We make live-fish scooping games for arcades and sell them through dealers. I want our own overhead gantry for them: the player steers a scoop over a tank, dips it and lifts out a goldfish, and the machine drops the fish into an outlet. Figure on 300 a year. Aim for €450 a module in parts and assembly, and don't buy tooling that we can't earn back at that number.

It hangs between two upright steel flanges at the top of the cabinet, 712 mm apart, each with four M5 holes in a level row at 17 mm pitch. The flanges are 3 mm thick and end 7 mm below the holes. Below and behind them you have another 80 mm on each side. Front to back, stay within 550 mm, moving parts included. The tank floor is 850 mm below the holes, the water is 110 mm deep, and the rims of tank and outlet are 130 mm above the floor. The scoop has to cover 370 x 160 mm and get within 60 mm of the floor, but never hit it. It must clear the rims when it carries and when it empties. Payload is 0.1 kg, speed at least 100 mm/s. Keep the module under 7 kg so one technician can hang it.

The cabinet supplies isolated 24 V DC, 72 W, plus serial commands. It cuts the power when someone hits stop or opens the door, and the scoop mustn't drop then. Kids will ram it into the tank wall, and nothing may bend. Everything gets splashed, so keep anything electrical at least 250 mm above the water. We promise 200 games a day for two years with only wiping and oil. A dealer should be able to change a motor with hex keys while the gantry stays up.

## Design

## What the tank and the players ask

Heights count from the rail's back, 22 mm below the bolt holes. The tank floor is then at 828 mm, the water at 718 and the rims at 698.

Lifting one fish is easy: 0.1 kg is 1 N. Two other cases set the sizes: a scoop jammed against the tank while a motor still pushes, and the moment of emptying.

## Carrying, driving and emptying

| Choice | Option | At the brief's limits | Result |
|---|---|---|---|
| Hanging the scoop | Cord and winch | Stopped from 0.12 m/s on 0.6 m of cord, it swings 0.12 × √(0.6/9.81) = 30 mm | Loses: half the bowl's radius |
| | Rigid rod on an upright slide | No swing; needs a column | Chosen |
| Drive | Screw, 8 mm lead | 120 mm/s needs 900 rpm | Loses: wants a faster motor and a wet screw kept clean |
| | Toothed belt, 72 mm a turn | 100 rpm | Chosen |
| Emptying | Motor at the scoop | It would dip into the water | Loses |
| | Cam worked by the end of the lift | No wires below the column | Chosen |

## Three slides from one set of pieces

The flanges fix the rail: 712 less two 2 mm brackets and two 44 mm pulley seats leaves a 620 mm beam. Carriage and buffers use 93 mm of it, so travel is 527 mm. Arm and column share a 320 mm beam with 227 mm of travel. The arm's rear buffers stand on 35 mm studs, glued into their seat, which leave the column 227 − 35 = 192 mm from front to back.

The cost aim decides the guide. Bought profile rails would need a beam under them as well. I use one 30 x 30 mm extrusion that holds two hardened 6 mm rods, takes the returning belt inside and has slots for switches. Four grooved rollers grip the rods, and two sit on 0.3 mm eccentrics to take out play. Seats, carriages, motors and mounts repeat on all three axes.

## Force on each axis

Each slide has a brushed 24 V gear motor: 0.35 N m at 100 rpm. A 24-tooth pulley has an 11.46 mm pitch radius, so the rated pull is 0.35/0.01146 = 30.5 N.

| Axis | Needs | Available |
|---|---|---|
| X | 3.8 kg to 0.12 m/s in 0.1 s: 5 N, plus drag | 30.5 N rated, 38 N at the current limit |
| Y | 2.2 kg: 3 N, plus drag | As X |
| Z | 8 N to lift; about 51 N briefly to empty | 30.5 N rated, 60 N at its own limit, 10 N going down |

The masses are estimates. Each pulley shaft runs in two sealed 696 bearings. A jaw coupling keeps belt pull off the gearbox.

## Tipping the fish out

Two torsion springs hold the bowl level with 0.11 N m. A fish 70 mm before the hinge asks 0.07 N m and the empty bowl about 0.02.

In the last 11 mm of lift, a small acetal wheel on the column's foot rolls over a cam on the hinge. After 10 mm the bowl has turned 90°. Its wall meets the rim at 59°, so the lip then falls 31° and the fish slides off.

By then the springs are wound 190° and give 0.21 N m. Over the wheel's 6.5 mm lever that is 32 N. With 7 N of weight it already passes the 38 N limit used on X and Y, so Z gets a higher one. Friction brings my estimate to 51 N.

The bowl has nineteen 9 mm drain holes, 1,200 mm² in all.

## When the scoop is jammed

- **Cross plate, between rail carriage and arm.** 38 N at the lowered bowl, 0.76 m below, makes 29 N m. Shared between two tongues, 30 x 4 mm, it gives 14,500/(0.31 × 30 × 4²) = 97 MPa in shear. 6061-T6 yields near 160.
- **Lift rod.** 38 N × 355 mm = 13.5 N m at the lower edge of its plate. The 22 x 15.5 x 1.5 mm channel, less a hole there, has about 166 mm³: 81 MPa. A sideways push at the bowl's front, 109 mm before the open channel's shear centre, also twists it: 4,130 × 1.5/54 = 115 MPa in shear, where 304 yields near 120.
- **Rod fixing.** Sideways, 15 N m on two screws 19 mm apart would ask 800 N of friction from each. Tabs 69 mm apart in slots of the rod plate take it at 220 N: 220/(15 × 1.5) = 10 MPa in shear, against the same 120.

## Materials and processes at 300 a year

| Pieces | Material | Process, and what it asks |
|---|---|---|
| Beams, seat housings, carriages | 6063-T6 | Extruded, sawn, milled; three dies shared by 12 pieces a module |
| Bearing and drive plates, belt clamps | 6061-T6 | Milled from flat bar |
| Shafts, hinge pin, eccentric nuts, stop studs | 303 | Turned |
| Cross and hanger plates | 6061-T6 | Laser, drilled |
| Covers, lids, motor brackets, chain supports | 5052-H32 | Laser, some folded |
| Motor mounts, cabinet brackets, column switch angles | DC01 | Laser, folded, powder coated |
| Rod and its plate, yoke, cam, tongue, tipping arm, flags, other switch holders | 304 | Laser, folded where needed; cam welded to tongue |
| Stop plate | Acetal | Milled from sheet; softer than the steel finger that lands on it, and free of the copper that brass would carry into the water, where it harms fish |
| Springs | 301 | Coiled |
| Sleeves, tipping wheel | Acetal | Turned; runs wet |
| Scoop | PP | Moulded; drain holes drafted along the pull, so two plates do without slides |
| Driver case | PA12 | Laser-sintered, no tool |
| Driver cap | 6061-T6 | Milled |
| Driver board | FR4 | Four-layer circuit board, assembled |

Motors, belts, pulleys, bearings, rollers, guide rods, couplings, switches and drag chains are bought.

## Wires away from water

The driver hangs outside the right bracket. Its case stays below the flange, and the shaft of its speed control rises behind it. A trunk runs behind the rail. One drag chain feeds the arm and a smaller one the column. Seven slotted optical switches replace encoders, and the motor current shows a stall.

## Building and service

Rods go into the beams first and the grooves' lips are rolled down on them. Then come switch holders, carriages, seats, belts and motors. The column hangs under the arm's carriage and the arm under the rail's. The rod follows, with the cam centred under the wheel before its plate is tightened. Driver and wiring come last.

A motor leaves with its bracket: unplug it, undo four M3 screws and draw it off the coupling's spider. The hub moves to the new motor on the bench.

## Check against the brief

| Target | Verdict |
|---|---|
| 712 mm between flanges, M5 at 17 mm | Met at nominal size: 620 + 2 × 44 + 2 × 2 = 712 mm, with four slots at 17 mm. That leaves no play to slip it in, so a slightly shorter beam and its tolerance still have to be worked out |
| 80 mm free at each side | Met: the lift motor and its wires pass 60 mm beyond the right flange |
| 550 mm deep | To be tested: the arm that tows the column's drag chain and the wires at its end reach out behind, and would make it 582 mm from buffer to buffer. The studs under the arm's rear buffers halt the column 35 mm sooner: 582 − 35 = 547 mm, to be measured over the loose wires. About 515 mm between the switches' first edges |
| 370 x 160 mm field | Met: 415 x 162 mm between the switches' first edges. The arm's flag reaches 25 mm further back than the lift's, and meets the rear switch 8.5 mm before the buffers; with the lift's flag, the buffers would come 16.5 mm before the switch |
| Within 60 mm of the floor | Met: 56 mm with the bracket at the top of its slots |
| Never hits the floor | Met while the bowl is level: 15 mm left on the buffers, bracket at its lowest. To be tested when it is rammed forward or sideways near the floor, since the wall's friction can tip it down as it rises: even a friction of 0.1 gives 38 × 0.1 × 127 = 480 N mm in front, or 38 × 0.1 × 70 = 270 at the side, against the springs' 110. So before every rise the driver draws the scoop back on both axes, free of any wall, by a distance that the same test must set: a push of 110/(0.1 × 127) = 9 N is enough to tip it, and shows no stall |
| Clears the rims | Met with the bowl level: at least 76 mm carrying; and 18 mm emptying. A bowl that dips fully hangs 127 mm below its hinge, where the rims are 114 mm below, so carrying waits for the springs in the next row |
| 0.1 kg | To be tested: undrained water, or a fish more than 20 mm forward of the middle, may dip the bowl. The springs need more turns, wound further, to hold more when level without adding force at emptying |
| 100 mm/s | Met: 120 mm/s at rated load |
| 7 kg | To be tested: about 5.7 kg estimated, without the lift's brake |
| 24 V, 72 W | Met: all motors at their limits take 1.44 A, 35 W, which leaves 37 W of the supply for the board and the lift's brake. The 2 A fuse passes only 13 W of that, so it must be chosen with the brake. Two serial lines share the supply's socket; their protocol is still to be asked of you |
| No drop without power | Missed while emptying: the wound springs push the lift back down by up to 10 mm. Elsewhere to be tested: 8 N × 11.5 mm = 0.09 N m, against an estimated 0.11 to turn the gearbox backward. The lift's upper pulley shaft needs a spring-applied brake of 2 × 39 N × 11.5 mm = 0.9 N m, which also holds it during a motor change; still to be worked out are its seat on the bearing plate, a longer shaft, two more wires, larger plugs to take them and its share of the €450 |
| Nothing bends | To be tested. At the lift's full 60 N, a scoop lowered with its front edge onto a rim would bend the stop finger: 67 N × 127/22 = 390 N, 10 mm above its root, makes 390 × 10/12.5 = 310 MPa, past yield for 304. So the driver holds the lift to 10 N of pull going down, where its weight helps: 17 × 127/22 × 10/12.5 = 79 MPa, with the rotor's run-on to be tested. The cross plate holds on paper, but a sideways push at the scoop's front twists the rod close to yield, and play in its tabs can leave the hinge an estimated 1.7 mm to one side. The rod needs thicker sheet or a closed back, and its tabs a closer fit. The rollers aren't shown to hold: 29 N m from a sideways push, over their 50 mm, loads each endwise with 290 N, and from a push forward, over the 28 mm between the rail's rods, with 520 N, to be compared with the maker's rating |
| Electrics 250 mm above water | Met: about 300 mm |
| Two years at 200 games a day | To be tested, motor brushes and springs first |
| Motor change with hex keys | Met on rail and arm. Missed on the lift until it has its brake: it must be lowered first, since nothing else holds it |
| €450 | Not costed; served by the shared slide pieces, brushed motors without encoders, and few tools. Parts and assembly need quotes, and so do the three dies and the scoop's mould, which aren't yet shown to earn themselves back at 300 a year |

Two more weak spots are mine. Emptying takes 51 of 60 N, with friction only estimated, so the force must be measured before release. The spring wire reaches about 32 × 104/π = 1,060 MPa when tipped, and the coil's curvature adds a tenth. Its fatigue over 146,000 games must be worked out; thicker wire with more turns would lower the stress.

The model that follows still lacks the brake, and I won't release it until that is in.

design.py (build123d, millimetres) builds the pieces and their assembly, and ends with product, the parts list, where each made piece names the folder of its shop programs. Its other words: bodies: what moves as one, the first standing still; joins: how the copies of a body hold; joints: a tree, each at 0 in the pose drawn; flexible: thin and springy; stops: copies that meet at the end of a range; couples: gears, screws, belts and cables; followers: pushed along until they touch; springs: their two ends; cables: drawn only; order: each copy with the way it comes from, and how far; show: about six seconds of the product at work; stands: false if it is held, hung or bolted down; mounted: what a wall, door or bench holds; set: formed after fitting; slings: cloth or cord fast to two bodies; carries: the load of its use; yearly: how many are made in a year; spec: the ratings, loads, sizes and flows of such a product; drives: what moves each axis; tools: tool points with their payload. Part 1 of 3:

FILE: design.py
"""Overhead gantry of a fish-scooping arcade game: three belt slides of one family, a lift rod and a sprung bowl."""

import functools
import math

from build123d import *


# ---------------------------------------------------------------- threads and stock screws
PITCH = {3: 0.5, 4: 0.7, 5: 0.8}
CORE = {3: 2.5, 4: 3.3, 5: 4.2}  # tap drills
CLEAR = {3: 3.4, 4: 4.5}
RUN_OUT = 2  # pitches of drilled hole under a blind thread
BUTTON = {3: (5.7, 1.65, 2), 4: (7.6, 2.2, 2.5), 5: (9.5, 2.75, 3)}  # ISO 7380: head, height, key
CAP = {3: (5.5, 3, 2.5), 4: (7, 4, 3)}  # ISO 4762: head, height, key
SUNK_D, SUNK_H = 6.72, 1.86  # ISO 10642 M3
NUT_AF, NUT_H, LOCK_NUT_H, SQUARE_NUT_H = 5.5, 2.4, 4, 1.8  # M3: ISO 4032, ISO 10511, DIN 562
CLINCH_D, CLINCH_H, CLINCH_HOLE, CLINCH_SHANK = 6.35, 1.5, 4.2, 1.4  # M3 self-clinching nut
INSERT_D, INSERT_L = 4, 4  # M3 heat-set insert
DOWEL_D, DOWEL_L, DOWEL_HOLE = 3, 6, 3.1  # ISO 2338, and the hole that it enters freely
KEY_HOLE, DRIVER_HOLE = 4, 8  # let a hex key and a screwdriver through a plate

# ---------------------------------------------------------------- beam
# A slide's own frame: x from the drive end to the idler, the beam's back at z = 0, the carriage below, its flag toward -y.
LONG_BEAM = 620
SHORT_BEAM = 320  # column and arm
BEAM, BEAM_WALL, BEAM_EDGE, DIE_RADIUS = 30, 1.3, 1.5, 0.4
GUIDE_D, GUIDE_Y, GUIDE_Z = 6, 14, -25
GUIDE_SHORT = 1  # a rod is this much shorter than its beam
GUIDE_PLAY, LIP_R = 0.3, 0.5  # as extruded, a groove is this much wider than its rod; the beads on its lips are then rolled down
TRENCH_W, TRENCH_Z = 19.6, -26  # room for the belt clamps
SLOT_MOUTH, SLOT_LIP, SLOT_W, SLOT_DEEP = 3.4, 1.2, 5.9, 4.6  # for DIN 562 M3 square nuts
TOP_SLOT_Y, SIDE_SLOT_Z = 8.5, -11
PORT_Y, PORT_Z, PORT_BOSS, PORT_THREAD = 8, -16.5, 6.6, 14  # M4 screw ports

# ---------------------------------------------------------------- pulley seat, about the pulley's axis, the beam at +x
SEAT_L, SEAT_H, SEAT_W = 44, 42, 26
SEAT_BORE, SEAT_WINDOW, SEAT_WALL = 30, 18, 4
SEAT_COUNTERBORE = 7.5
SPIGOT_W, SPIGOT_H, SPIGOT_L, SPIGOT_Z = 18.8, 4.4, 2, -1.3  # enters the hollow beam
BELT_SLOT_L, BELT_SLOT_W, BELT_SLOT_Z = 12.8, 5, 11.1
SIDE_SCREWS = [(x, z) for x in (-13.5, 13.5) for z in (-12.5, 12.5)]
END_SCREWS = [(y, z) for y in (-10, 10) for z in (-16.5, 16.5)]
SEAT_THREAD, TOP_SCREW_X, TOP_THREAD = 7.5, 17.5, 5
PLATE_T, PLATE_CORNER, PLATE_EYE, PILOT_H, PILOT_PLAY = 5, 1.5, 13, 1, 0.06
NOSE_H, NOSE_PLAY, BOSS_PLAY = 1.8, 0.04, 0.04  # the drive plate's nose centres the motor mount, and the motor's boss its bracket
COVER_T = 2
BUFFER_D, BUFFER_L, BUFFER_Y, BUFFER_Z = 8, 8, 9.5, -13.3
STEM_D, STEM_L, STEM_HOLE = 3, 4.5, 5
EDGE = 0.3  # lead-ins and broken edges
BEARING_BORE, BEARING_D, BEARING_W, BEARING_RING = 6, 15, 5, 8.9  # 696-2RS, clearance C3 for the tight inner ring
SEAT_SIDE = SEAT_W / 2 + PLATE_T
SHAFT_D, SHAFT_PLAY, SHAFT_FLOAT, SHAFT_LEAD, STUB_END, FLAT = 8, 0.02, 0.1, 0.5, 33, 0.5
JOURNAL_D, STUB_D = BEARING_BORE + 0.008, BEARING_BORE - SHAFT_PLAY  # ground to m5 in the bearings; the stub slips through them
BEARING_SEAT = BEARING_D + 0.01  # H7: the outer rings slide, and the shaft floats between the plates
SHAFT_SHOULDER = SEAT_W / 2 - PILOT_H - SHAFT_FLOAT
SHAFT_END = SHAFT_SHOULDER + BEARING_W
HUB_FLAT_L, STUB_FLAT_L = 6, 11

# ---------------------------------------------------------------- belt drive, HTD 3M
BELT_PITCH, BELT_W, BELT_BACK, BELT_LAND = 3, 9, 0.8, 0.38
BELT_TOOTH = [(0.95, 0), (0.5, 1.1)]  # half a tooth: along the belt, below the land
TEETH, GROOVE_W, GROOVE_DEEP = 24, 2, 1.28
PITCH_R = TEETH * BELT_PITCH / (2 * math.pi)
PULLEY_FACE, FLANGE_D, FLANGE_T, HUB_D, HUB_L = 10.3, 26, 1.2, 16, 5
HUB_SCREW_Z = PULLEY_FACE / 2 + FLANGE_T + HUB_L / 2
BELT_Z = -SEAT_H / 2 - PITCH_R  # pitch line of the run that the carriage holds
CLAMP_TEETH, CLAMP_W, CLAMP_TOP, CLAMP_X, CLAMP_Y = 6, 18, -27.5, 21.5, 6.6
CLAMP_L = CLAMP_TEETH * BELT_PITCH
LUG_T, LUG_X, LUG_Z = 3.5, -10, -38.5
TAIL_L, TAIL_W, TAIL_Z, TAIL_DEEP = 13, 4, -32.8, 5.5  # the belt's tail runs out through the lug

# ---------------------------------------------------------------- motor and coupling, along the pulley's axis
COUPLING_D, COUPLING_HUB, COUPLING_JAW, COUPLING_AT, SPIDER_CORE, SPIDER_EYE = 30, 12.5, 10, 20.5, 15, 10
MOTOR_AT = 62
GEARBOX_D, GEARBOX_L, CAN_D, CAN_L, MOTOR_OFF = 37, 24, 34.5, 30.8, 7
MOTOR_SHAFT_L, MOTOR_FLAT_L, BOSS_D, BOSS_H, MOTOR_RING, MOTOR_THREAD, TERMINAL_X, TERMINAL_L = 21, 12, 12, 6, 31, 4, 11, 6
MOTOR_HOLES = [(MOTOR_RING / 2 * math.cos(math.radians(a)), MOTOR_RING / 2 * math.sin(math.radians(a)) - MOTOR_OFF) for a in range(30, 360, 60)]
MOTOR_SCREWS = [(x, z) for x, z in MOTOR_HOLES if abs(x) > 1]
MOTOR_RPM, MOTOR_TORQUE, MOTOR_AMPS, TORQUE_PER_AMP = 100, 0.35, 0.35, 1.3  # rated
SHUNT_OHMS = {"x": 1.2, "y": 1.2, "z": 0.82}
LIMIT_AMPS = {axis: 0.5 / ohms for axis, ohms in SHUNT_OHMS.items()}  # a bridge holds its shunt to 0.5 V
MOUNT_T, MOUNT_R, MOUNT_HALF, MOUNT_EYE, TAB_W, TAB_END = 2, 1.5, 20, 16, 32, 44
BRACKET_T, BRACKET_LOW, BRACKET_BACK, BRACKET_END = 2, 25, 21, 21
TAB_SCREW, TAB_SCREW_AT, SIGHT_D = 11, 39, 5

# ---------------------------------------------------------------- carriage, in the slide's frame about its middle
CAR_L, CAR_W, CAR_TOP, CAR_BOTTOM, CAR_GAP = 90, 70, -20.5, -43, 36
CAR_FLOOR = round(BELT_Z - BELT_BACK, 2)
RECESS_L, RECESS_W, RECESS_Z = 6.5, 34, -38.5  # the buffers land in it
WINDOW_L, WINDOW_W, WINDOW_R = 29, 29, 3.5
CLAMP_TRAVEL, CLAMP_SINK_D, CLAMP_SINK = 4.4, 6, 3.5
TENSION_Z, TENSION_CLEAR = -36.2, 13
ROLLER_D, ROLLER_ROOT, ROLLER_W, ROLLER_BORE, ROLLER_RING, ROLLER_RING_W = 17, 14.5, 8, 5, 8.5, 9.8  # SG15N
ROLLER_X, ROLLER_Y = 25, GUIDE_Y + (GUIDE_D + ROLLER_ROOT) / 2
WASHER_D, WASHER_BORE, WASHER_T = 10, 5.3, 1  # ISO 7089 M5
POCKET_D, POCKET_Z = 19, GUIDE_Z - ROLLER_RING_W / 2 - WASHER_T
ECCENTRIC, ECC_D, ECC_PLAY, ECC_L, ECC_HEAD_D, ECC_HEAD_H, ECC_SLOT = 0.3, 8, 0.04, 8.2, 10, 3, 1.5
ECC_SINK_D, ECC_SINK = 11, 3.5
FELT_D, FELT_L, FELT_Y = 8, 9, 20.7
LID_W, LID_T, LID_EYE, OIL_D = 18.5, 1.5, 10.5, 5
LID_SCREWS = [(-40, 30.5), (-12.5, 22), (12.5, 22), (40, 30.5)]
LID_THREAD = 6
TABLE_M3 = [(x, y) for x in (-31.5, -13, 13, 31.5) for y in (-30.5, 30.5)]
TABLE_M4 = [(x, y) for x in (-34, 34) for y in (-19.5, 19.5)]
TABLE_THREAD = 7.2
FLAG_SCREWS, FLAG_THREAD = (-25, -33), 6
END_GAP = BUFFER_L - RECESS_L + CAR_L / 2  # from a beam's end to the carriage's middle when it meets the buffers

# ---------------------------------------------------------------- slotted optical switches and their flags
SWITCH_BACK, SWITCH_FRONT, SWITCH_W, SWITCH_BASE = 9, 11, 10, 5
PRONG_T, PRONG_W, PRONG_H, PRONG_GAP = 4, 8, 12, 5
SOCKET_L, PLUG_L, PLUG_W = 5, 4, 8
SNAP_X, SNAP_T, SNAP_W, SNAP_BARB = 7.5, 0.8, 4, 0.45
SNAP_HOLE_X, SNAP_HOLE_L, SNAP_HOLE_W = 6.6, 2, 4.6
HOLDER_T = 1.2
STAND_FOOT, STAND_W, STAND_H, STAND_Y, STAND_FRONT, STAND_SCREW, BEAM_OF_LIGHT = 29, 14.5, 25, -2, -14.5, 10.5, 13
SWITCH_Y = -41.5  # the slot of the switches beside arm and column
REACH_W, REACH_TIP, REACH_END, REACH_ROOT, REACH_SCREW = 36, 16, -53, 2, 11
ANGLE_FOOT, ANGLE_W, ANGLE_LOW, ANGLE_SCREW = 24, 14, -17, 7.5
FLAG_T, FLAG_W, FLAG_NECK, FLAG_LOW, FLAG_KNEE, FLAG_TIP = 1, 28, 13, -39.5, -3, -8
VANE_HALF, VANE_LOW, VANE_JOG, VANE_TOP = 12, -37, -20, -6.5
VANE_WINDOW, VANE_WINDOW_Z, VANE_TOOTH = 10.5, -11.5, 4.5  # beyond the blade: light for the tipping stroke, then dark up to the buffers
X_SWITCHES, Y_SWITCHES, Z_SWITCHES = (-243, -1, 185), (-104, 122), (-208, -402)  # the rear one on the arm

# ---------------------------------------------------------------- the gantry: x from the rail's middle, z from the rail's back
X_AT, Y_AT, TIP_STROKE = 5, -93, 11  # where the carriages stand; the lift has its tipping stroke left
ARM_FRONT = -145
REAR_STUD, REAR_REACH = 35, 25  # the arm's rear buffers stand forward on studs, and its flag reaches back to meet the switch before them
COLUMN_X = 22  # from the arm
CROSS_T, CROSS_L, CROSS_W, CROSS_FRONT, CROSS_REAR, CROSS_WING = 4, 76, 30, -72, 78, 63
CROSS_SCREWS = [(x, y) for x in (-TOP_SLOT_Y, TOP_SLOT_Y) for y in (-55, 70)]
CROSS_M3 = [(x, y) for x, y in TABLE_M3 if abs(x) > CROSS_W / 2]
CROSS_DOWELS = (-28, 28)  # on the arm's middle line; they square it to the rail
HANGER_T, HANGER_SINK = 4, 6.8
HANGER_SUNK = [(SEAT_H / 2 - z, COLUMN_X - y) for y, z in END_SCREWS]
HANGER_M4 = [(x, y) for x, y in TABLE_M4 if x < 0 or y < 0]
HANGER_M3 = [(x, y) for x, y in TABLE_M3 if -20 < x < 0 < y]
FACE_T = 2
ARM_Z = CAR_BOTTOM - CROSS_T
COLUMN_TOP = ARM_Z + CAR_BOTTOM - HANGER_T - SEAT_L  # the column beam's upper end
Z_AT = COLUMN_TOP - END_GAP - TIP_STROKE
Z_CARRY, Z_TIPPED = [Z_AT - Z_SWITCHES[0] - edge for edge in (-VANE_HALF, VANE_HALF + VANE_WINDOW)]  # the lift, where the flag darkens its upper switch
ARM_BACK = ARM_FRONT + SHORT_BEAM
END_X = LONG_BEAM / 2 + SEAT_L

# ---------------------------------------------------------------- cabinet brackets, about the seat's end face
WALL_T, WALL_FRONT, WALL_REAR, WALL_TOP = 2, -52, 34, 31
WALL_SLOTS, WALL_SLOT_Z, WALL_SLOT_W, WALL_SLOT_L = (-34.5, -17.5, -0.5, 16.5), 22, 5.5, 10  # for M5
GUSSET_L, GUSSET_TOP, GUSSET_TIP, GUSSET_LOW = 22, 7, -4, -14
SHELF_L, SHELF_Z = 60, -9.5

# ---------------------------------------------------------------- drag chains, 10 x 15 inside
LINK, CHAIN_H, CHAIN_W, CHAIN_IN_H, CHAIN_IN_W, CHAIN_BAR = 20, 15, 23, 10, 15, 12
END_LINK_SCREWS = (5, 13)  # from the chain's tip
X_CHAIN_R, X_CHAIN_LINKS, X_CHAIN_Y, X_CHAIN_START, X_CHAIN_BEND, X_CHAIN_LEVEL = 28, 35, 49.5, -33, 131, -260  # x from the carriage
Y_CHAIN_R, Y_CHAIN_LINKS, Y_CHAIN_X, Y_CHAIN_START, Y_CHAIN_BEND = 18, 11, -71.5, 72, 48  # x from the arm
CHAIN_FLOOR = (CHAIN_H - CHAIN_IN_H) / 2
TOW_T, TOW_END, TOW_CLEAR, TOW_WEB_Y, TOW_WEB_END, TOW_SHELF_END, TOW_SHELF_ROOT = 2, -8, 3, -37, -14, -95, -60
ANCHOR_T, ANCHOR_W, ANCHOR_SCREWS = 2, 20, (150, 162)

# ---------------------------------------------------------------- rod, hinge and bowl, about the hinge pin, the front at -y
ROD_W, ROD_DEEP, ROD_T, ROD_BACK = 22, 15.5, 1.5, 2  # a channel, its open back
PIN_DROP = 364  # from the lift carriage's middle
ROD_L = PIN_DROP + CAR_L / 2 - 1
ROD_FRONT = ROD_BACK - ROD_DEEP
ROD_SCREWS, ROD_SPARES, ROD_SMALL = (4, 23), (-34, -15), (44, 54)  # below the lift carriage's middle
ROD_SPARE_D, ROD_WEB_END, EAR_R = 6, 18, 5
ROD_TAB_PITCH, ROD_TAB_L, ROD_TAB_H, ROD_TAB_LEAD = 69, 15, 1.8, 0.5  # two tabs on each flange key the rod to its plate
ROD_SLOT_L, ROD_SLOT_W = ROD_TAB_L + 0.6, ROD_T + 0.25  # for the tabs
STANDOFF_D, STANDOFF_L = 7.2, ROD_DEEP - ROD_T + FACE_T  # M4 x 16, clinched in plain sharp holes of the rod plate
PIN_D, PIN_HOLE, PIN_THREAD_L, PIN_RELIEF_D, PIN_RELIEF_L, PIN_LEAD = 4, 4.2, 5.5, 2.3, 1, 0.4
STOP_W, STOP_LOW, STOP_TOP, STOP_T, STOP_SCREW_X, STOP_SCREW_Z = 18, 22, 46, 2, 5.2, 36
LEAF_T = 1.5
TONGUE_TOP, TONGUE_W, TONGUE_REAR, TONGUE_FRONT = -2, 25, -5.5, -17
CAM_T, FINGER_FOOT, FINGER_TOP, FINGER_ROOT, FINGER_TIP = 3, 12, 40, 5, 2.5  # the finger stands edgewise
LOBE_Y, LOBE_Z, LOBE_R, CAM_HUB_R = -1.5, 6.5, 5.5, 4.6  # the lobe's nose
FLANK_R, FLANK_END = 11.5, 45  # the wheel meets this flatter arc first, which runs into the nose so many degrees behind its top
FLANK_Y, FLANK_Z = [at - (FLANK_R - LOBE_R) * part(math.radians(FLANK_END)) for at, part in ((LOBE_Y, math.sin), (LOBE_Z, math.cos))]
TENON_Y, TENON_L, TENON_H, TENON_PLAY = -11.5, 6, 1.3, 0.2  # of the cam, in the tongue
TONGUE_SCREWS = [(-9.5, -11.5), (9.5, -11.5)]
BOWL_D, BOWL_MOUTH, BOWL_R, BOWL_WALL, BOWL_Y = 115, 106, 62, 2, -70
RIM_TOP = TONGUE_TOP - LEAF_T
BOWL_CENTRE = RIM_TOP + math.sqrt(BOWL_R**2 - (BOWL_MOUTH / 2) ** 2)
NECK_X, NECK_REAR, NECK_R = 28, -7.5, 14
NECK_SCREWS = [(-37, -22), (37, -22)]
DRAIN_D, DRAIN_DRAFT, DRAIN_RINGS = 9, 2, ((0, 1), (23.5, 6), (45, 12))  # radius and count
YOKE_TOP = RIM_TOP - BOWL_WALL
YOKE_IN, YOKE_ARC, YOKE_WING, YOKE_REAR, YOKE_GAP, YOKE_EAR_FRONT, YOKE_EAR_REAR, YOKE_EAR_TOP = 27, 55.5, 41, -5, 16, -7, 14.5, 5.5
WIRE, COIL_R, COIL_PITCH, COIL_TURNS, COIL_X = 1, 4.25, 1.05, 11, 12
HOOK_Z, HOOK_L, HOOK_R, HOOK_HOLE = 22, 4.5, 2.2, 2.5
LEG_L, LEG_LEAN, SPRING_PRELOAD = 44, 45, 100  # the long leg leans back; degrees of wind-up at rest, 0.11 N m for the pair
COIL_ANGLE = 360 * COIL_TURNS + 180 - LEG_LEAN
LUG_ALONG = 8  # where the long leg bears on its screw
SLEEVE_D, SLEEVE_L = 6.4, 15.4
WHEEL_D, WHEEL_W, WHEEL_BORE, WHEEL_Y, WHEEL_GAP = 8, 4.6, 4.1, -6.5, 0.2
WHEEL_Z = round(FLANK_Z + math.sqrt((FLANK_R + WHEEL_D / 2 + WHEEL_GAP) ** 2 - (WHEEL_Y - FLANK_Y) ** 2), 1)
AXLE_D, AXLE_L, AXLE_THREAD_L, AXLE_HEAD_D, AXLE_HEAD_H = 4, 5, 3, 7, 3
TIPPER_T, TIPPER_X, TIPPER_NOSE, TIPPER_NECK, TIPPER_FLANGE = 3, 2.7, 3.5, 12, 15
PIN_Y = Y_AT + CAR_BOTTOM - FACE_T - ROD_BACK
PIN_Z = Z_AT - PIN_DROP
TIPPER_TOP = COLUMN_TOP - SHORT_BEAM - SEAT_L - COVER_T - PIN_Z - WHEEL_Z  # from the wheel up to the foot's cover
TIPPER_SCREWS = [(y, Y_AT - SEAT_H / 2 + z - PIN_Y - WHEEL_Y) for y, z in END_SCREWS if y < 0]
WHEEL_LOW = WHEEL_Z - TIP_STROKE  # the wheel's middle over the pin, with the lift on its buffers
LOBE_ARM, WHEEL_ARM = math.hypot(LOBE_Y, LOBE_Z), math.hypot(WHEEL_Y, WHEEL_LOW)
LOBE_LEAD = math.acos((LOBE_ARM**2 + WHEEL_ARM**2 - (LOBE_R + WHEEL_D / 2) ** 2) / (2 * LOBE_ARM * WHEEL_ARM))
TIP_ANGLE = math.ceil(math.degrees(math.atan2(WHEEL_LOW, WHEEL_Y) + LOBE_LEAD - math.atan2(LOBE_Z, LOBE_Y)))  # the switch stops the lift at 90, the lip 31 downhill
HEIGHT = round(math.sqrt((BOWL_R + BOWL_WALL) ** 2 - (DRAIN_D / 2) ** 2) - BOWL_CENTRE - PIN_Z, 1)  # of the rail's back over the bowl's bottom

# ---------------------------------------------------------------- driver unit, about the middle of its case's lower end
CASE, CASE_H, CASE_WALL, CASE_CHAMFER, CASE_Y, CASE_Z = 42, 36, 1.6, 3, -35, -36
CASE_PORT, CASE_PORT_D = 15.5, 3.4
CASE_RIB_Y, CASE_RIB_W, CASE_RIB_T, CASE_SCREWS = -7, 8, 6, (8, 26)
BASE_T, VENT_L, VENT_W, VENT_PITCH, VENTS = 3, 20, 3, 6, 4
LID_H, LID_ROOF, LID_POCKET_W, LID_POCKET_L, LID_POCKET_R, LID_THREAD_L = 10, 2, 22, 36, 5.5, 7
BOARD_W, BOARD_H, BOARD_T, BOARD_Y, BOARD_PLAY, BOARD_RAIL = 38.2, 35.6, 1.6, 17, 0.25, 1.2  # BOARD_Y: its rear face
HARNESS_SOCKET, HARNESS_HEAD, HARNESS_AT = (18, 5, 6.5), 2.3, 23  # JST PHD, 16 poles: wide, high, deep
SUPPLY_SOCKET, SUPPLY_AT = (12.4, 5.75, 7), 31  # JST XH, 4 poles
PLUG_ROOM, NOTCH_R = 1, 1.5  # both sockets stand out through a notch in the case's back
POT_LUG, POT_LUG_Y, POT_LUG_Z, POT_PAD_X, POT_PAD_Z, POT_PAD_PITCH = 5, -15, -3, 10.5, 33.5, 2.54
POT_D, POT_DEEP, POT_BUSH, POT_BUSH_L, POT_SHAFT, POT_SHAFT_L, POT_HOLE, POT_TAB, POT_TAB_HOLE, POT_NUT = 16.5, 8.5, 7, 7, 6, 15, 7.3, 7.8, 2.8, 10

# ---------------------------------------------------------------- harness fittings
TIE_BASE, TIE_BASE_H, TIE_BUNDLE, TIE_W, TIE_T = 15, 3.2, 6.2, 2.5, 1
TIE_X, TIE_Y = (-278, -172, -82, 145), 7
TRUNK_TIES, TRUNK_Z, TOW_TIE, CROSS_TIE = (-200, -50, 100, 250), -8, (-130, -50), (-30, 19)
COLUMN_TIE, SLEEVE_TOP, WIRE_SLEEVE, MARKER = -300, -264, (TIE_BUNDLE, 5, 47), (5, 4.2, 16)  # sleeves: outside, bore, length
TRUNK_SOCKET, AXIS_SOCKET, MOTOR_SOCKET = (18, 7, 6.5), (13.5, 5, 6.5), (9, 7, 6.5)  # in line, 16, 6 and 2 poles: wide, high, deep
SOCKET_BACK, SOCKET_FLOOR, PLUG_HEAD, PLUG_GRIP = 4, 1.5, 6, 0.06  # the plugs have a friction lock
SPLICE_L = 12  # behind a socket
TRUNK_END, ARM_JUNCTION, COLUMN_JUNCTION = -263, (-7, 91), -169  # along the rail, across and along the arm, along the column
TRUNK_SOCKET_Z = -6  # the carriage passes under it
LUG_THICK, BARREL_D, BARREL_END = 0.75, 3.3, 10.5  # ring terminal
TRUNK_D, SLEEVED_D, POWER_WIRE, SIGNAL_WIRE = 6, 4, 1.6, 1.3

UP, DOWN = (Align.CENTER, Align.CENTER, Align.MIN), (Align.CENTER, Align.CENTER, Align.MAX)
X, Y, Z = Vector(1, 0, 0), Vector(0, 1, 0), Vector(0, 0, 1)


# ================================================================ features that several pieces share
def facing(point, out):
    """A place whose z axis points along out."""
    return Plane(origin=point, z_dir=out).location


def tapped(d, deep):
    """A blind tapped hole under z = 0."""
    with BuildPart() as hole:
        Cylinder(d / 2, deep, align=DOWN)
        Cylinder(CORE[d] / 2, deep + RUN_OUT * PITCH[d], align=DOWN)
    return hole.part


def bent(points, thick, radius=None):
    """The section of a sheet that is folded along these points of its middle line, with one inside radius."""
    lefts = [Z.cross(Vector(b) - Vector(a)).normalized() * thick / 2 for a, b in zip(points, points[1:])]
    mitres = [lefts[0], *[(a + b) / (1 + a.normalized().dot(b.normalized())) for a, b in zip(lefts, lefts[1:])], lefts[-1]]
    left, right = [[Vector(p) + mitre * side for p, mitre in zip(points, mitres)] for side in (1, -1)]
    with BuildSketch() as section:
        Polygon(*right, *reversed(left), align=None)
        for k in range(1, len(points) - 1):
            inside, outside = (left[k], right[k]) if lefts[k - 1].cross(lefts[k]).Z > 0 else (right[k], left[k])
            fillet(section.vertices().sort_by_distance(inside)[0], radius or thick)
            fillet(section.vertices().sort_by_distance(outside)[0], (radius or thick) + thick)
    return section.sketch


def mirrored(points):
    return [*points, *[(-x, y) for x, y in reversed(points) if x]]


# ================================================================ beam
@functools.cache
def beam_section(rolled=True):
    inside = BEAM - 2 * BEAM_WALL
    slots = [*[Location((s * TOP_SLOT_Y, 0)) for s in (-1, 1)], *[Location((s * BEAM / 2, SIDE_SLOT_Z), -90 * s) for s in (-1, 1)]]
    guides, ports = [(s * GUIDE_Y, GUIDE_Z) for s in (-1, 1)], [(s * PORT_Y, PORT_Z) for s in (-1, 1)]
    hang = (Align.CENTER, Align.MAX)
    with BuildSketch() as hollow:  # the belt returns through it
        with Locations((0, -BEAM_WALL)):
            Rectangle(inside, -TRENCH_Z - 2 * BEAM_WALL, align=hang)
        with Locations(*slots):
            Rectangle(SLOT_W + 2 * BEAM_WALL, SLOT_DEEP + BEAM_WALL, align=hang, mode=Mode.SUBTRACT)
        with Locations((-BEAM / 2, 0), (BEAM / 2, 0)):
            Rectangle(2 * (SLOT_DEEP + BEAM_WALL), -SIDE_SLOT_Z, align=hang, mode=Mode.SUBTRACT)
        with Locations(*ports):
            Circle(PORT_BOSS / 2, mode=Mode.SUBTRACT)
        with Locations(*guides):
            Circle(GUIDE_D / 2 + BEAM_WALL, mode=Mode.SUBTRACT)
        fillet(hollow.vertices(), DIE_RADIUS)
    with BuildSketch() as section:
        Rectangle(BEAM, BEAM, align=hang)
        fillet(section.vertices().group_by(Axis.Y)[-1], BEAM_EDGE)
        with Locations((0, TRENCH_Z)):
            Rectangle(TRENCH_W, BEAM, align=hang, mode=Mode.SUBTRACT)
        fillet([v for v in section.vertices() if v.Y < GUIDE_Z], DIE_RADIUS)
        with Locations(*slots):
            Rectangle(SLOT_MOUTH, SLOT_DEEP, align=hang, mode=Mode.SUBTRACT)
            with Locations((0, -SLOT_LIP)):
                Rectangle(SLOT_W, SLOT_DEEP - SLOT_LIP, align=hang, mode=Mode.SUBTRACT)
        with Locations(*guides):
            Circle(GUIDE_D / 2, mode=Mode.SUBTRACT)
        with Locations(*ports):
            Circle(CORE[4] / 2, mode=Mode.SUBTRACT)
        add(hollow.sketch, mode=Mode.SUBTRACT)
        if not rolled:
            groove = (GUIDE_D + GUIDE_PLAY) / 2
            with Locations((0, GUIDE_Z)):
                with GridLocations(BEAM, 2 * (groove + LIP_R), 2, 2):
                    Circle(LIP_R)
                with GridLocations(2 * GUIDE_Y + GUIDE_PLAY, 0, 2, 1):
                    Circle(groove, mode=Mode.SUBTRACT)
    return section.sketch


def beam(length, dowels=(), rolled=True):
    with BuildPart() as part:
        extrude(Plane.YZ * beam_section(rolled), amount=length, dir=X)
        for x in dowels:
            with Locations((x, 0, 0)):
                Cylinder(DOWEL_HOLE / 2, 2 * BEAM_WALL, align=DOWN, mode=Mode.SUBTRACT)
        with Locations(*[facing((x, s * PORT_Y, PORT_Z), out) for x, out in ((0, -X), (length, X)) for s in (-1, 1)]):
            Cylinder(2, PORT_THREAD, align=DOWN, mode=Mode.SUBTRACT)  # M4
    return part.part


def make_long_beam():
    return beam(LONG_BEAM)


BEAM_DOWELS = [ARM_BACK - y for y in CROSS_DOWELS]


def make_short_beam():
    return beam(SHORT_BEAM, BEAM_DOWELS)


def make_guide_rod(length):
    with BuildPart() as rod:
        Cylinder(GUIDE_D / 2, length - GUIDE_SHORT)
        chamfer(rod.edges().filter_by(GeomType.CIRCLE), 0.5)
    return rod.part


# ================================================================ pulley seat
def housing_section(bore=SEAT_BORE):
    with BuildSketch() as section:
        Rectangle(SEAT_L, SEAT_H)
        Circle(bore / 2, mode=Mode.SUBTRACT)
        Rectangle(SEAT_L, SEAT_WINDOW, align=(Align.MAX, Align.CENTER), mode=Mode.SUBTRACT)
        with Locations((SEAT_L / 2, SPIGOT_Z)):
            Rectangle(SPIGOT_L, SPIGOT_H, align=(Align.MIN, Align.CENTER))
        chamfer(section.vertices().group_by(Axis.X)[-1], 0.5)
    return section.sketch


def make_seat_housing():
    face, port_z = SEAT_L / 2, PORT_Z + SEAT_H / 2
    with BuildPart() as housing:
        extrude(Plane.XZ * housing_section(), amount=SEAT_W / 2, both=True)
        with Locations(*[(face, s * (SPIGOT_W + SEAT_W) / 2, 0) for s in (-1, 1)]):
            Box(SEAT_L, SEAT_W, SEAT_H, align=(Align.MIN, Align.CENTER, Align.CENTER), mode=Mode.SUBTRACT)
        with BuildSketch(Plane.YZ.offset(face)):  # both runs of the belt
            with Locations((0, -BELT_SLOT_Z), (0, BELT_SLOT_Z)):
                SlotOverall(BELT_SLOT_L, BELT_SLOT_W)
        extrude(amount=-face, mode=Mode.SUBTRACT)
        with Locations(*[facing((0, s * PORT_Y, port_z), -X) for s in (-1, 1)]):
            CounterBoreHole(CLEAR[4] / 2, SEAT_COUNTERBORE / 2, face - SEAT_WALL, SEAT_L)
        with Locations(*[facing((face, s * BUFFER_Y, BUFFER_Z), X) for s in (-1, 1)]):
            Cylinder(STEM_D / 2, STEM_HOLE, align=DOWN, mode=Mode.SUBTRACT)
        with Locations(*[facing((x, s * SEAT_W / 2, z), s * Y) for x, z in SIDE_SCREWS for s in (-1, 1)], *[facing((-face, y, z), -X) for y, z in END_SCREWS]):
            add(tapped(3, SEAT_THREAD), mode=Mode.SUBTRACT)
        with Locations((TOP_SCREW_X, 0, SEAT_H / 2)):
            add(tapped(3, TOP_THREAD), mode=Mode.SUBTRACT)
    return housing.part


def side_plate(nose):
    """z = 0 lies on the housing; the pilot and the bearing's seat open toward -z."""
    with BuildPart() as plate:
        with BuildSketch():
            RectangleRounded(SEAT_L, SEAT_H, PLATE_CORNER)
        extrude(amount=PLATE_T)
        Cylinder((SEAT_BORE - PILOT_PLAY) / 2, PILOT_H, align=DOWN)
        if nose:
            chamfer(plate.faces().sort_by(Axis.Z)[-1].edges(), EDGE)
            Cylinder((MOUNT_EYE - NOSE_PLAY) / 2, PLATE_T + nose, align=UP)
        with Locations(facing((0, 0, -PILOT_H), -Z)):
            CounterBoreHole(PLATE_EYE / 2, BEARING_SEAT / 2, BEARING_W)
        chamfer(plate.faces().sort_by(Axis.Z)[0].edges() + plate.faces().sort_by(Axis.Z)[-1].edges(), EDGE)
        with Locations(*SIDE_SCREWS):
            Hole(CLEAR[3] / 2)
    return plate.part


def make_bearing_plate():
    return side_plate(0)


def make_drive_plate():
    return side_plate(NOSE_H)


def make_seat_cover():
    with BuildPart() as cover:
        with BuildSketch():
            RectangleRounded(2 * SEAT_SIDE, SEAT_H, 2)
            with Locations(*END_SCREWS):
                Circle(CLEAR[3] / 2, mode=Mode.SUBTRACT)
        extrude(amount=COVER_T)
    return cover.part


def shaft(end):
    radius = (SHAFT_D - SHAFT_PLAY) / 2
    with BuildPart() as part:
        Cylinder(JOURNAL_D / 2, 2 * SHAFT_END)
        Cylinder(STUB_D / 2, end, align=UP)
        chamfer([part.faces().sort_by(Axis.Z)[k].edge() for k in (0, -1)], SHAFT_LEAD)
        Cylinder(radius, 2 * SHAFT_SHOULDER)
        flats = [(FLAT - SHAFT_D / 2, SHAFT_SHOULDER, HUB_FLAT_L)] + [(FLAT - BEARING_BORE / 2, end, STUB_FLAT_L)] * (end > SHAFT_END)
        for x, top, length in flats:  # for the set screws
            with Locations((x, 0, top)):
                Box(SHAFT_D, SHAFT_D, length, align=(Align.MAX, Align.CENTER, Align.MAX), mode=Mode.SUBTRACT)
    return part.part


def make_drive_shaft():
    return shaft(STUB_END)


def make_idler_shaft():
    return shaft(SHAFT_END)


def ring(outside, bore, high):
    with BuildPart() as part:
        Cylinder(outside / 2, high, align=UP)
        Hole(bore / 2)
    return part.part


def make_bearing_outer():
    with BuildPart() as outer:
        Cylinder(BEARING_D / 2, BEARING_W, align=UP)
        chamfer(outer.edges().filter_by(GeomType.CIRCLE), EDGE)
        Hole(BEARING_RING / 2 + 0.05)
    return outer.part


def make_buffer():
    with BuildPart() as buffer:
        Cylinder(BUFFER_D / 2, BUFFER_L, align=UP)
        fillet(buffer.faces().sort_by(Axis.Z)[-1].edges(), 1.5)
        Cylinder(STEM_D / 2 + 0.1, STEM_L, align=DOWN)
    return buffer.part


def make_stop_stud():
    """It stands in a buffer's place, and carries the buffer on its end."""
    with BuildPart() as stud:
        Cylinder(BUFFER_D / 2, REAR_STUD, align=UP)
        chamfer(stud.edges().filter_by(GeomType.CIRCLE), EDGE)
        Cylinder((STEM_D - SHAFT_PLAY) / 2, STEM_L, align=DOWN)
        with Locations((0, 0, REAR_STUD)):
            Cylinder(STEM_D / 2, STEM_HOLE, align=DOWN, mode=Mode.SUBTRACT)
    return stud.part


# ================================================================ belt drive
def make_pulley():
    tip = PITCH_R - BELT_LAND
    with BuildPart() as pulley:
        with BuildSketch():
            Circle(tip)
            with PolarLocations(tip, TEETH):
                SlotOverall(2 * GROOVE_DEEP, GROOVE_W, mode=Mode.SUBTRACT)
        extrude(amount=PULLEY_FACE / 2, both=True)
        with Locations(*[(0, 0, s * (PULLEY_FACE + FLANGE_T) / 2) for s in (-1, 1)]):
            Cylinder(FLANGE_D / 2, FLANGE_T)
        with Locations((0, 0, HUB_SCREW_Z)):
            Cylinder(HUB_D / 2, HUB_L)
        Hole(SHAFT_D / 2)
        with Locations(*[facing((0, 0, HUB_SCREW_Z), out) for out in (-X, Y)]):
            Cylinder(1.5, HUB_D, align=UP, mode=Mode.SUBTRACT)
    return pulley.part


def belt_point(length, s, out):
    """The point s along the loop from the top of the drive pulley, and out beyond the pitch line."""
    run, wrap, r = length + SEAT_L, math.pi * PITCH_R, PITCH_R + out
    s %= 2 * (run + wrap)
    side = 1 if s < run + wrap else -1
    s %= run + wrap
    turn = max(s - run, 0) / PITCH_R
    return length / 2 + side * (min(s, run) - run / 2 + r * math.sin(turn)), -SEAT_H / 2 + side * r * math.cos(turn)


def belt_clamps(length, at):
    """Where the two clamps lie on the belt's teeth, with the carriage at at."""
    run, wrap = length + SEAT_L, math.pi * PITCH_R
    reach = (-wrap - SEAT_L / 2 - at + CLAMP_X, 2 * run + wrap - SEAT_L / 2 - at - CLAMP_X)
    return [belt_point(length, (round(s / BELT_PITCH - 0.5) + 0.5) * BELT_PITCH, 0)[0] for s in reach]


def belt_length(length):
    return 2 * (length + SEAT_L) + TEETH * BELT_PITCH


def make_belt(length, at):
    # an open length from the roll: its two tails end between the clamps and are drawn as one
    first = 1 - (math.pi * PITCH_R + SEAT_L / 2 + at) / BELT_PITCH
    tooth = [*[(-u, h) for u, h in BELT_TOOTH], *reversed(BELT_TOOTH)]
    teeth = [belt_point(length, k * BELT_PITCH + u, -BELT_LAND - h) for k in range(math.floor(first), math.floor(first + belt_length(length) / BELT_PITCH) - 1) for u, h in tooth]
    with BuildLine() as inside:
        Polyline(*teeth, close=True)
    with BuildSketch() as outside:
        with Locations((length / 2, -SEAT_H / 2)):
            SlotCenterToCenter(length + SEAT_L, 2 * (PITCH_R + BELT_BACK))
    with BuildPart() as belt:
        extrude(Plane.XZ.offset(BELT_W / 2) * Face(outside.wire(), [inside.wire()]), amount=BELT_W, dir=Y, clean=False)
    return belt.part


def make_belt_clamp():
    land = BELT_Z + BELT_LAND
    with BuildPart() as clamp:
        with BuildSketch(Plane.XZ):
            with Locations((LUG_X, CLAMP_TOP)):
                Rectangle(CLAMP_L / 2 - LUG_X, CLAMP_TOP - land, align=(Align.MIN, Align.MAX))
                Rectangle(LUG_T, CLAMP_TOP - LUG_Z, align=(Align.MAX, Align.MAX))  # the tension screw pushes on it
            with Locations((0, land)), GridLocations(BELT_PITCH, 0, CLAMP_TEETH, 1):
                SlotOverall(2 * GROOVE_DEEP, GROOVE_W, rotation=90, mode=Mode.SUBTRACT)
        extrude(amount=CLAMP_W / 2, both=True)
        with Locations((0, -CLAMP_Y, CLAMP_TOP), (0, CLAMP_Y, CLAMP_TOP)):
            Hole(1.5)  # M3
        with BuildSketch(Plane.YZ.offset(LUG_X - LUG_T)):
            with Locations((0, TAIL_Z)):
                SlotOverall(TAIL_L, TAIL_W)
        extrude(amount=TAIL_DEEP, mode=Mode.SUBTRACT)
    return clamp.part


# ================================================================ motor, coupling and their brackets
def make_gear_motor():
    end = -GEARBOX_L - CAN_L
    with BuildPart() as motor:
        with Locations((0, -MOTOR_OFF, -GEARBOX_L)):
            Cylinder(GEARBOX_D / 2, GEARBOX_L, align=UP)
            Cylinder(CAN_D / 2, CAN_L, align=DOWN)
        fillet(motor.faces().sort_by(Axis.Z)[0].edges(), 1.5)
        with Locations(*MOTOR_HOLES):
            Cylinder(1.5, MOTOR_THREAD, align=DOWN, mode=Mode.SUBTRACT)
        Cylinder((BOSS_D - BOSS_PLAY) / 2, BOSS_H, align=UP)
        Cylinder(BEARING_BORE / 2 + 0.03, 2 * BOSS_H, mode=Mode.SUBTRACT)
        with Locations((0, -MOTOR_OFF, end)):
            Cylinder(5, 2.5, align=DOWN)  # rear bearing
            with Locations((-TERMINAL_X, 0), (TERMINAL_X, 0)):
                Box(0.5, 3, TERMINAL_L, align=DOWN)
    return motor.part


def make_motor_shaft():
    with BuildPart() as part:
        with Locations((0, 0, MOTOR_SHAFT_L)):
            Cylinder(BEARING_BORE / 2, MOTOR_SHAFT_L + BOSS_H - 0.1, align=DOWN)
        chamfer(part.faces().sort_by(Axis.Z)[-1].edges(), 0.5)
        with Locations((BEARING_BORE / 2 - FLAT, 0, MOTOR_SHAFT_L)):
            Box(BEARING_BORE, BEARING_BORE, MOTOR_FLAT_L, align=(Align.MIN, Align.CENTER, Align.MAX), mode=Mode.SUBTRACT)
    return part.part


def lobes(count, start, half):
    """Sectors of the coupling's rim, each twice half degrees wide."""
    slope = math.tan(math.radians(half))
    with BuildSketch() as sectors:
        with PolarLocations(0, count, start):
            Polygon((SPIDER_EYE / 2, -slope * SPIDER_EYE / 2), (COUPLING_D, -slope * COUPLING_D), (COUPLING_D, slope * COUPLING_D), (SPIDER_EYE / 2, slope * SPIDER_EYE / 2), align=None)
        Circle(COUPLING_D / 2, mode=Mode.INTERSECT)
    return sectors.sketch


def make_coupling_hub():
    """The spider's middle lies at z = 0."""
    with BuildPart() as hub:
        with Locations((0, 0, -COUPLING_JAW / 2)):
            Cylinder(COUPLING_D / 2, COUPLING_HUB, align=DOWN)
        chamfer(hub.faces().sort_by(Axis.Z)[0].edges(), 0.5)
        with BuildSketch(Plane.XY.offset(-COUPLING_JAW / 2)):
            add(lobes(2, 45, 22.5))
            Circle(SPIDER_CORE / 2, mode=Mode.SUBTRACT)
        extrude(amount=COUPLING_JAW - 0.6)
        Hole(BEARING_BORE / 2 + 0.01)
        with Locations(facing((0, 0, -(COUPLING_JAW + COUPLING_HUB) / 2), -X)):
            Cylinder(2, COUPLING_D, align=UP, mode=Mode.SUBTRACT)
    return hub.part


def make_spider():
    with BuildPart() as spider:
        with BuildSketch():
            add(lobes(4, 0, 22.5))
            Circle(SPIDER_CORE / 2 - 0.1)
            Circle(SPIDER_EYE / 2, mode=Mode.SUBTRACT)
        extrude(amount=COUPLING_JAW / 2, both=True)
    return spider.part


def wall_holes(out):
    """On the two walls of mount and bracket, at out from the shaft: the screws' places, and the sight holes'."""
    walls = (lambda s, z: facing((out, s, z), X), lambda s, z: facing((s, out, z), Y))
    return [wall(s * TAB_SCREW, TAB_SCREW_AT) for wall in walls for s in (-1, 1)], [wall(0, TAB_SCREW_AT - 1) for wall in walls]


def make_motor_mount():
    """z is the shaft, from the belt's middle; the beam lies at +x and its back at +y. The eye is reamed to size from the folded tabs."""
    mid, t = MOUNT_HALF - MOUNT_T / 2, MOUNT_T
    tab = bent([(0, SEAT_SIDE + t / 2), (mid, SEAT_SIDE + t / 2), (mid, TAB_END)], t, MOUNT_R)
    screws, sights = wall_holes(MOUNT_HALF)
    with BuildPart() as mount:
        with Locations((TAB_W / 2, TAB_W / 2, SEAT_SIDE)):
            Box(TAB_W / 2 + MOUNT_HALF, TAB_W / 2 + MOUNT_HALF, t, align=(Align.MAX, Align.MAX, Align.MIN))
        extrude(Plane.XZ * tab, amount=TAB_W / 2, both=True)
        extrude(Plane.YZ * tab, amount=TAB_W / 2, both=True)
        Hole(MOUNT_EYE / 2)
        with Locations(*SIDE_SCREWS):
            Hole(CLEAR[3] / 2)
        with Locations(*screws):
            Cylinder(CLINCH_HOLE / 2, t, align=DOWN, mode=Mode.SUBTRACT)
        with Locations(*sights):
            Cylinder(SIGHT_D / 2, t, align=DOWN, mode=Mode.SUBTRACT)
    return mount.part


def make_motor_bracket():
    """In the mount's frame. Its walls slide over the mount's tabs, and the hole for the motor's boss is reamed to size from them."""
    t, out = BRACKET_T, MOUNT_HALF + BRACKET_T
    flat = out - 2 * t - 0.5  # the walls stop short of the corner
    wall = bent([(0, MOTOR_AT - t / 2), (out - t / 2, MOTOR_AT - t / 2), (out - t / 2, BRACKET_END)], t)
    screws, sights = wall_holes(out)
    with BuildPart() as bracket:
        with Locations((flat, flat, MOTOR_AT)):
            Box(flat + BRACKET_BACK, flat + BRACKET_LOW, t, align=(Align.MAX, Align.MAX, Align.MAX))
        extrude(Plane.XZ.offset(-flat) * wall, amount=flat + BRACKET_LOW, dir=-Y)
        extrude(Plane.YZ.offset(flat) * wall, amount=flat + BRACKET_BACK, dir=-X)
        fillet(bracket.edges().filter_by(Axis.Z).group_by(Axis.X)[0].sort_by(Axis.Y)[0], 6)
        Hole(BOSS_D / 2)
        with Locations(*MOTOR_SCREWS):
            Hole(CLEAR[3] / 2)
        with Locations(*screws):
            Cylinder(CLEAR[3] / 2, t, align=DOWN, mode=Mode.SUBTRACT)
        with Locations(*sights):
            Cylinder(SIGHT_D / 2, t, align=DOWN, mode=Mode.SUBTRACT)
    return bracket.part


# ================================================================ carriage
ROLLERS = [(x, y) for y in (-ROLLER_Y, ROLLER_Y) for x in (-ROLLER_X, ROLLER_X)]  # those at -y sit on eccentrics
ECCENTRICS = [(x + math.copysign(ECCENTRIC, x), y) for x, y in ROLLERS if y < 0]
LID_HOLES = [(x, s * y) for s in (-1, 1) for x, y in LID_SCREWS]
CLAMP_SLOTS = [(x, y) for x in (-CLAMP_X, CLAMP_X) for y in (-CLAMP_Y, CLAMP_Y)]
TENSION_SLOTS = [(x, y) for x, y in CLAMP_SLOTS if x < 0]  # of the clamp that the tension screw moves


def carriage_section(floor=CAR_FLOOR, bottom=CAR_BOTTOM):
    with BuildSketch() as section:
        Polygon(*mirrored([(CAR_W / 2, bottom), (CAR_W / 2, CAR_TOP), (CAR_GAP / 2, CAR_TOP), (CAR_GAP / 2, floor)]), align=None)
    return section.sketch


def make_carriage():
    with BuildPart() as carriage:
        extrude(Plane.YZ * carriage_section(), amount=CAR_L / 2, both=True)
        with BuildSketch(Plane.XY.offset(RECESS_Z)):
            with Locations((-CAR_L / 2, 0), (CAR_L / 2, 0)):
                RectangleRounded(2 * RECESS_L, RECESS_W, WINDOW_R)
        extrude(amount=CAR_FLOOR - RECESS_Z, mode=Mode.SUBTRACT)
        with BuildSketch(Plane.XY.offset(CAR_BOTTOM)):
            RectangleRounded(WINDOW_L, WINDOW_W, WINDOW_R)
            with Locations(*CLAMP_SLOTS):
                SlotCenterToCenter(CLAMP_TRAVEL, CLEAR[3])
        extrude(amount=CAR_FLOOR - CAR_BOTTOM, mode=Mode.SUBTRACT)
        with BuildSketch(Plane.XY.offset(CAR_BOTTOM)):
            with Locations(*CLAMP_SLOTS):
                SlotCenterToCenter(CLAMP_TRAVEL, CLAMP_SINK_D)
        extrude(amount=CLAMP_SINK, mode=Mode.SUBTRACT)
        with Locations(*[(x, y, POCKET_Z) for x, y in ROLLERS]):
            Cylinder(POCKET_D / 2, CAR_TOP - POCKET_Z, align=UP, mode=Mode.SUBTRACT)
        with Locations(*[(x, y, POCKET_Z) for x, y in ROLLERS if y > 0]):
            Hole(ROLLER_BORE / 2)  # M5
        with Locations(*[facing((x, y, CAR_BOTTOM), -Z) for x, y in ECCENTRICS]):
            CounterBoreHole(ECC_D / 2, ECC_SINK_D / 2, ECC_SINK)
        with Locations((0, -FELT_Y, CAR_TOP), (0, FELT_Y, CAR_TOP)):
            Cylinder(FELT_D / 2, FELT_L, align=DOWN, mode=Mode.SUBTRACT)
        with Locations(*[(x, y, CAR_TOP) for x, y in LID_HOLES]):
            add(tapped(3, LID_THREAD), mode=Mode.SUBTRACT)
        for d, holes in ((3, TABLE_M3), (4, TABLE_M4)):
            with Locations(*[facing((x, y, CAR_BOTTOM), -Z) for x, y in holes]):
                add(tapped(d, TABLE_THREAD), mode=Mode.SUBTRACT)
        with Locations(*[facing((0, -CAR_W / 2, z), -Y) for z in FLAG_SCREWS]):
            add(tapped(3, FLAG_THREAD), mode=Mode.SUBTRACT)
        with Locations(facing((RECESS_L - CAR_L / 2, 0, TENSION_Z), -X)):
            CounterBoreHole(1.5, CLEAR[3] / 2, TENSION_CLEAR, CAR_L / 2 - RECESS_L)  # M3 for the tension screw
    return carriage.part


def make_roller_lid():
    with BuildPart() as lid:
        with BuildSketch():
            with Locations((0, (CAR_W - LID_W) / 2)):
                RectangleRounded(CAR_L, LID_W, 1)
            with Locations((-ROLLER_X, ROLLER_Y), (ROLLER_X, ROLLER_Y)):
                Circle(LID_EYE / 2, mode=Mode.SUBTRACT)
            with Locations(*LID_SCREWS):
                Circle(CLEAR[3] / 2, mode=Mode.SUBTRACT)
            with Locations((0, LID_SCREWS[1][1])):
                Circle(OIL_D / 2, mode=Mode.SUBTRACT)
        extrude(amount=LID_T)
    return lid.part


def make_roller():
    with BuildPart() as roller:
        Cylinder(ROLLER_D / 2, ROLLER_W)
        Torus(ROLLER_ROOT / 2 + GUIDE_D / 2 + 0.05, GUIDE_D / 2 + 0.05, mode=Mode.SUBTRACT)
        Hole(ROLLER_RING / 2 + 0.05)
    return roller.part


def make_eccentric_nut():
    """The head bears at z = 0; the thread lies toward -x."""
    with BuildPart() as nut:
        Cylinder((ECC_D - ECC_PLAY) / 2, ECC_L, align=UP)
        Cylinder(ECC_HEAD_D / 2, ECC_HEAD_H, align=DOWN)
        chamfer([nut.faces().sort_by(Axis.Z)[k].edge() for k in (0, -1)], EDGE)
        with Locations((-ECCENTRIC, 0)):
            Hole(ROLLER_BORE / 2)  # M5
        with Locations((0, 0, -ECC_HEAD_H)):
            Box(ECC_HEAD_D, ECC_SLOT, ECC_SLOT, align=UP, mode=Mode.SUBTRACT)
    return nut.part

# ================================================================ switches, their holders and flags
def make_switch():
    """It stands on z = 0 with its slot's middle on the z axis, and snaps into 1.2 mm sheet."""
    with BuildPart() as switch:
        with Locations((-SWITCH_BACK, 0)):
            Box(SWITCH_BACK + SWITCH_FRONT, SWITCH_W, SWITCH_BASE, align=(Align.MIN, Align.CENTER, Align.MIN))
        with Locations((SWITCH_FRONT, 0, SWITCH_BASE / 2)):
            Box(SOCKET_L, PLUG_W, SWITCH_BASE - 1, align=(Align.MIN, Align.CENTER, Align.CENTER))
        with GridLocations(PRONG_GAP + PRONG_T, 0, 2, 1):
            Box(PRONG_T, PRONG_W, PRONG_H, align=UP)
        with GridLocations(2 * SNAP_X - SNAP_T, 0, 2, 1):
            Box(3 * SNAP_T, SNAP_W + 1, SWITCH_BASE - SNAP_T, align=UP, mode=Mode.SUBTRACT)
        with BuildSketch(Plane.XZ) as legs:
            Polygon((SNAP_X - SNAP_T, SWITCH_BASE), (SNAP_X - SNAP_T, -HOLDER_T - 2), (SNAP_X - 0.2, -HOLDER_T - 2), (SNAP_X + SNAP_BARB, -HOLDER_T - 0.4), (SNAP_X + SNAP_BARB, -HOLDER_T), (SNAP_X, -HOLDER_T), (SNAP_X, SWITCH_BASE), align=None)
            mirror(about=Plane.YZ)
        extrude(amount=SNAP_W / 2, both=True)
    return switch.part


def make_switch_plug():
    with BuildPart() as plug:
        with Locations((SWITCH_FRONT + SOCKET_L, 0, SWITCH_BASE / 2)):
            Box(PLUG_L, PLUG_W, SWITCH_BASE - 1, align=(Align.MIN, Align.CENTER, Align.CENTER))
            with Locations((0, 0, SWITCH_BASE / 2 - 0.5)):
                Box(PLUG_L, 2, 0.6, align=(Align.MIN, Align.CENTER, Align.MIN))  # its key
    return plug.part


def snap_holes():
    with BuildSketch() as holes:
        with GridLocations(0, 2 * SNAP_HOLE_X, 1, 2):
            Rectangle(SNAP_HOLE_W, SNAP_HOLE_L)
    return holes.sketch


def make_rail_switch_stand():
    t = HOLDER_T
    with BuildPart() as stand:
        extrude(Plane.YZ * bent([(STAND_FRONT, t / 2), (STAND_Y + t / 2, t / 2), (STAND_Y + t / 2, STAND_H)], t), amount=STAND_W / 2, both=True)
        fillet(stand.edges().filter_by(Axis.Y).group_by(Axis.Z)[-1], 2)
        with BuildSketch():
            with Locations((0, STAND_FRONT)):
                RectangleRounded(STAND_FOOT, STAND_Y - STAND_FRONT - 1.5 * t, 2, align=(Align.CENTER, Align.MIN))
            with GridLocations(2 * STAND_SCREW, 2 * TOP_SLOT_Y, 2, 2):
                Circle(CLEAR[3] / 2, mode=Mode.SUBTRACT)
        extrude(amount=t)
        extrude(Plane.XZ * Pos(0, BEAM_OF_LIGHT) * snap_holes(), amount=BEAM, both=True, mode=Mode.SUBTRACT)
    return stand.part


def make_arm_switch_plate():
    with BuildPart() as plate:
        with BuildSketch() as outline:
            Polygon(*mirrored([(REACH_TIP / 2, REACH_END), (REACH_TIP / 2, SWITCH_Y), (REACH_W / 2, -BEAM), (REACH_W / 2, REACH_ROOT)]), align=None)
            fillet(outline.vertices(), 1.5)
            with Locations((-REACH_SCREW, -TOP_SLOT_Y), (REACH_SCREW, -TOP_SLOT_Y)):
                Circle(CLEAR[3] / 2, mode=Mode.SUBTRACT)
            with Locations((0, SWITCH_Y)):
                add(snap_holes(), mode=Mode.SUBTRACT)
        extrude(amount=HOLDER_T)
    return plate.part


def make_column_switch_angle():
    t, side = HOLDER_T, -BEAM / 2
    with BuildPart() as angle:
        extrude(Plane.YZ * bent([(side - t / 2, ANGLE_LOW), (side - t / 2, t / 2), (REACH_END, t / 2)], t), amount=ANGLE_W / 2, both=True)
        fillet(angle.edges().filter_by(Axis.Z).group_by(Axis.Y)[0], 2)
        with BuildSketch(Plane.XZ.offset(-side)):
            with Locations((0, ANGLE_LOW)):
                RectangleRounded(ANGLE_FOOT, -ANGLE_LOW - 2 * t, 2, align=(Align.CENTER, Align.MIN))
        extrude(amount=t)
        with Locations(*[facing((s * ANGLE_SCREW, side, SIDE_SLOT_Z), Y) for s in (-1, 1)]):
            Hole(CLEAR[3] / 2, t)
        extrude(Pos(0, SWITCH_Y) * snap_holes(), amount=t, mode=Mode.SUBTRACT)
    return angle.part


def make_rail_flag():
    t, side = FLAG_T, -CAR_W / 2
    with BuildPart() as flag:
        knee = side - t / 2
        extrude(Plane.YZ * bent([(knee, FLAG_LOW), (knee, FLAG_KNEE), (knee + BEAM_OF_LIGHT - FLAG_KNEE, BEAM_OF_LIGHT), (FLAG_TIP, BEAM_OF_LIGHT)], t), amount=FLAG_NECK / 2, both=True)
        with BuildSketch(Plane.XZ.offset(-side)):
            with Locations((0, FLAG_LOW)):
                RectangleRounded(FLAG_W, FLAG_KNEE - FLAG_LOW - 1.5 * t, 1, align=(Align.CENTER, Align.MIN))
        extrude(amount=t)
        with Locations(*[facing((0, side, z), Y) for z in FLAG_SCREWS]):
            Hole(CLEAR[3] / 2, t)
    return flag.part


def make_side_flag():
    return side_flag()


def make_arm_flag():
    return side_flag(REAR_REACH)


def side_flag(reach=0):
    """reach: the length of a finger toward the drive end, which meets the switch there so much sooner."""
    t, side = FLAG_T, -CAR_W / 2
    section = bent([(side - t / 2, VANE_LOW), (side - t / 2, VANE_JOG), (SWITCH_Y, VANE_JOG + side - t / 2 - SWITCH_Y), (SWITCH_Y, VANE_TOP)], t)
    with BuildPart() as flag:
        extrude(Plane.YZ.offset(-VANE_HALF) * section, amount=2 * VANE_HALF + VANE_WINDOW + VANE_TOOTH, dir=X)
        fillet(flag.edges().filter_by(Axis.Y).group_by(Axis.Z)[0], 1.5)
        with Locations((VANE_HALF, SWITCH_Y, VANE_WINDOW_Z)):
            Box(VANE_WINDOW, 2 * t, PRONG_H, align=(Align.MIN, Align.CENTER, Align.MIN), mode=Mode.SUBTRACT)
        if reach:  # it passes over the tow arm
            with Locations((-VANE_HALF, SWITCH_Y, VANE_WINDOW_Z)):
                Box(reach, t, VANE_TOP - VANE_WINDOW_Z, align=(Align.MAX, Align.CENTER, Align.MIN))
        with Locations(*[facing((0, side, z), Y) for z in FLAG_SCREWS]):
            Hole(CLEAR[3] / 2, t)
    return flag.part


# ================================================================ drag chains
def chain_joints(path, count):
    """The pins of count links, laid along path from its start."""
    joints, s = [path(0)], 0
    for _ in range(count):
        low, high = s + LINK / 2, s + 2 * LINK
        for _ in range(40):
            s = (low + high) / 2
            low, high = (s, high) if math.dist(path(s), joints[-1]) < LINK else (low, s)
        joints.append(path(s))
    return joints


def chain_path(start, bend, low, radius, level, end_z):
    """Along the lower run toward +x, up round the bend and back, sinking to end_z at level."""
    def point(s):
        s -= bend - start
        if s < math.pi * radius:
            turn = max(s, 0) / radius
            return bend + min(s, 0) + radius * math.sin(turn), low + radius * (1 - math.cos(turn))
        s -= math.pi * radius
        return bend - s, end_z + (low + 2 * radius - end_z) * max(1 - s / (bend - level), 0)
    return point
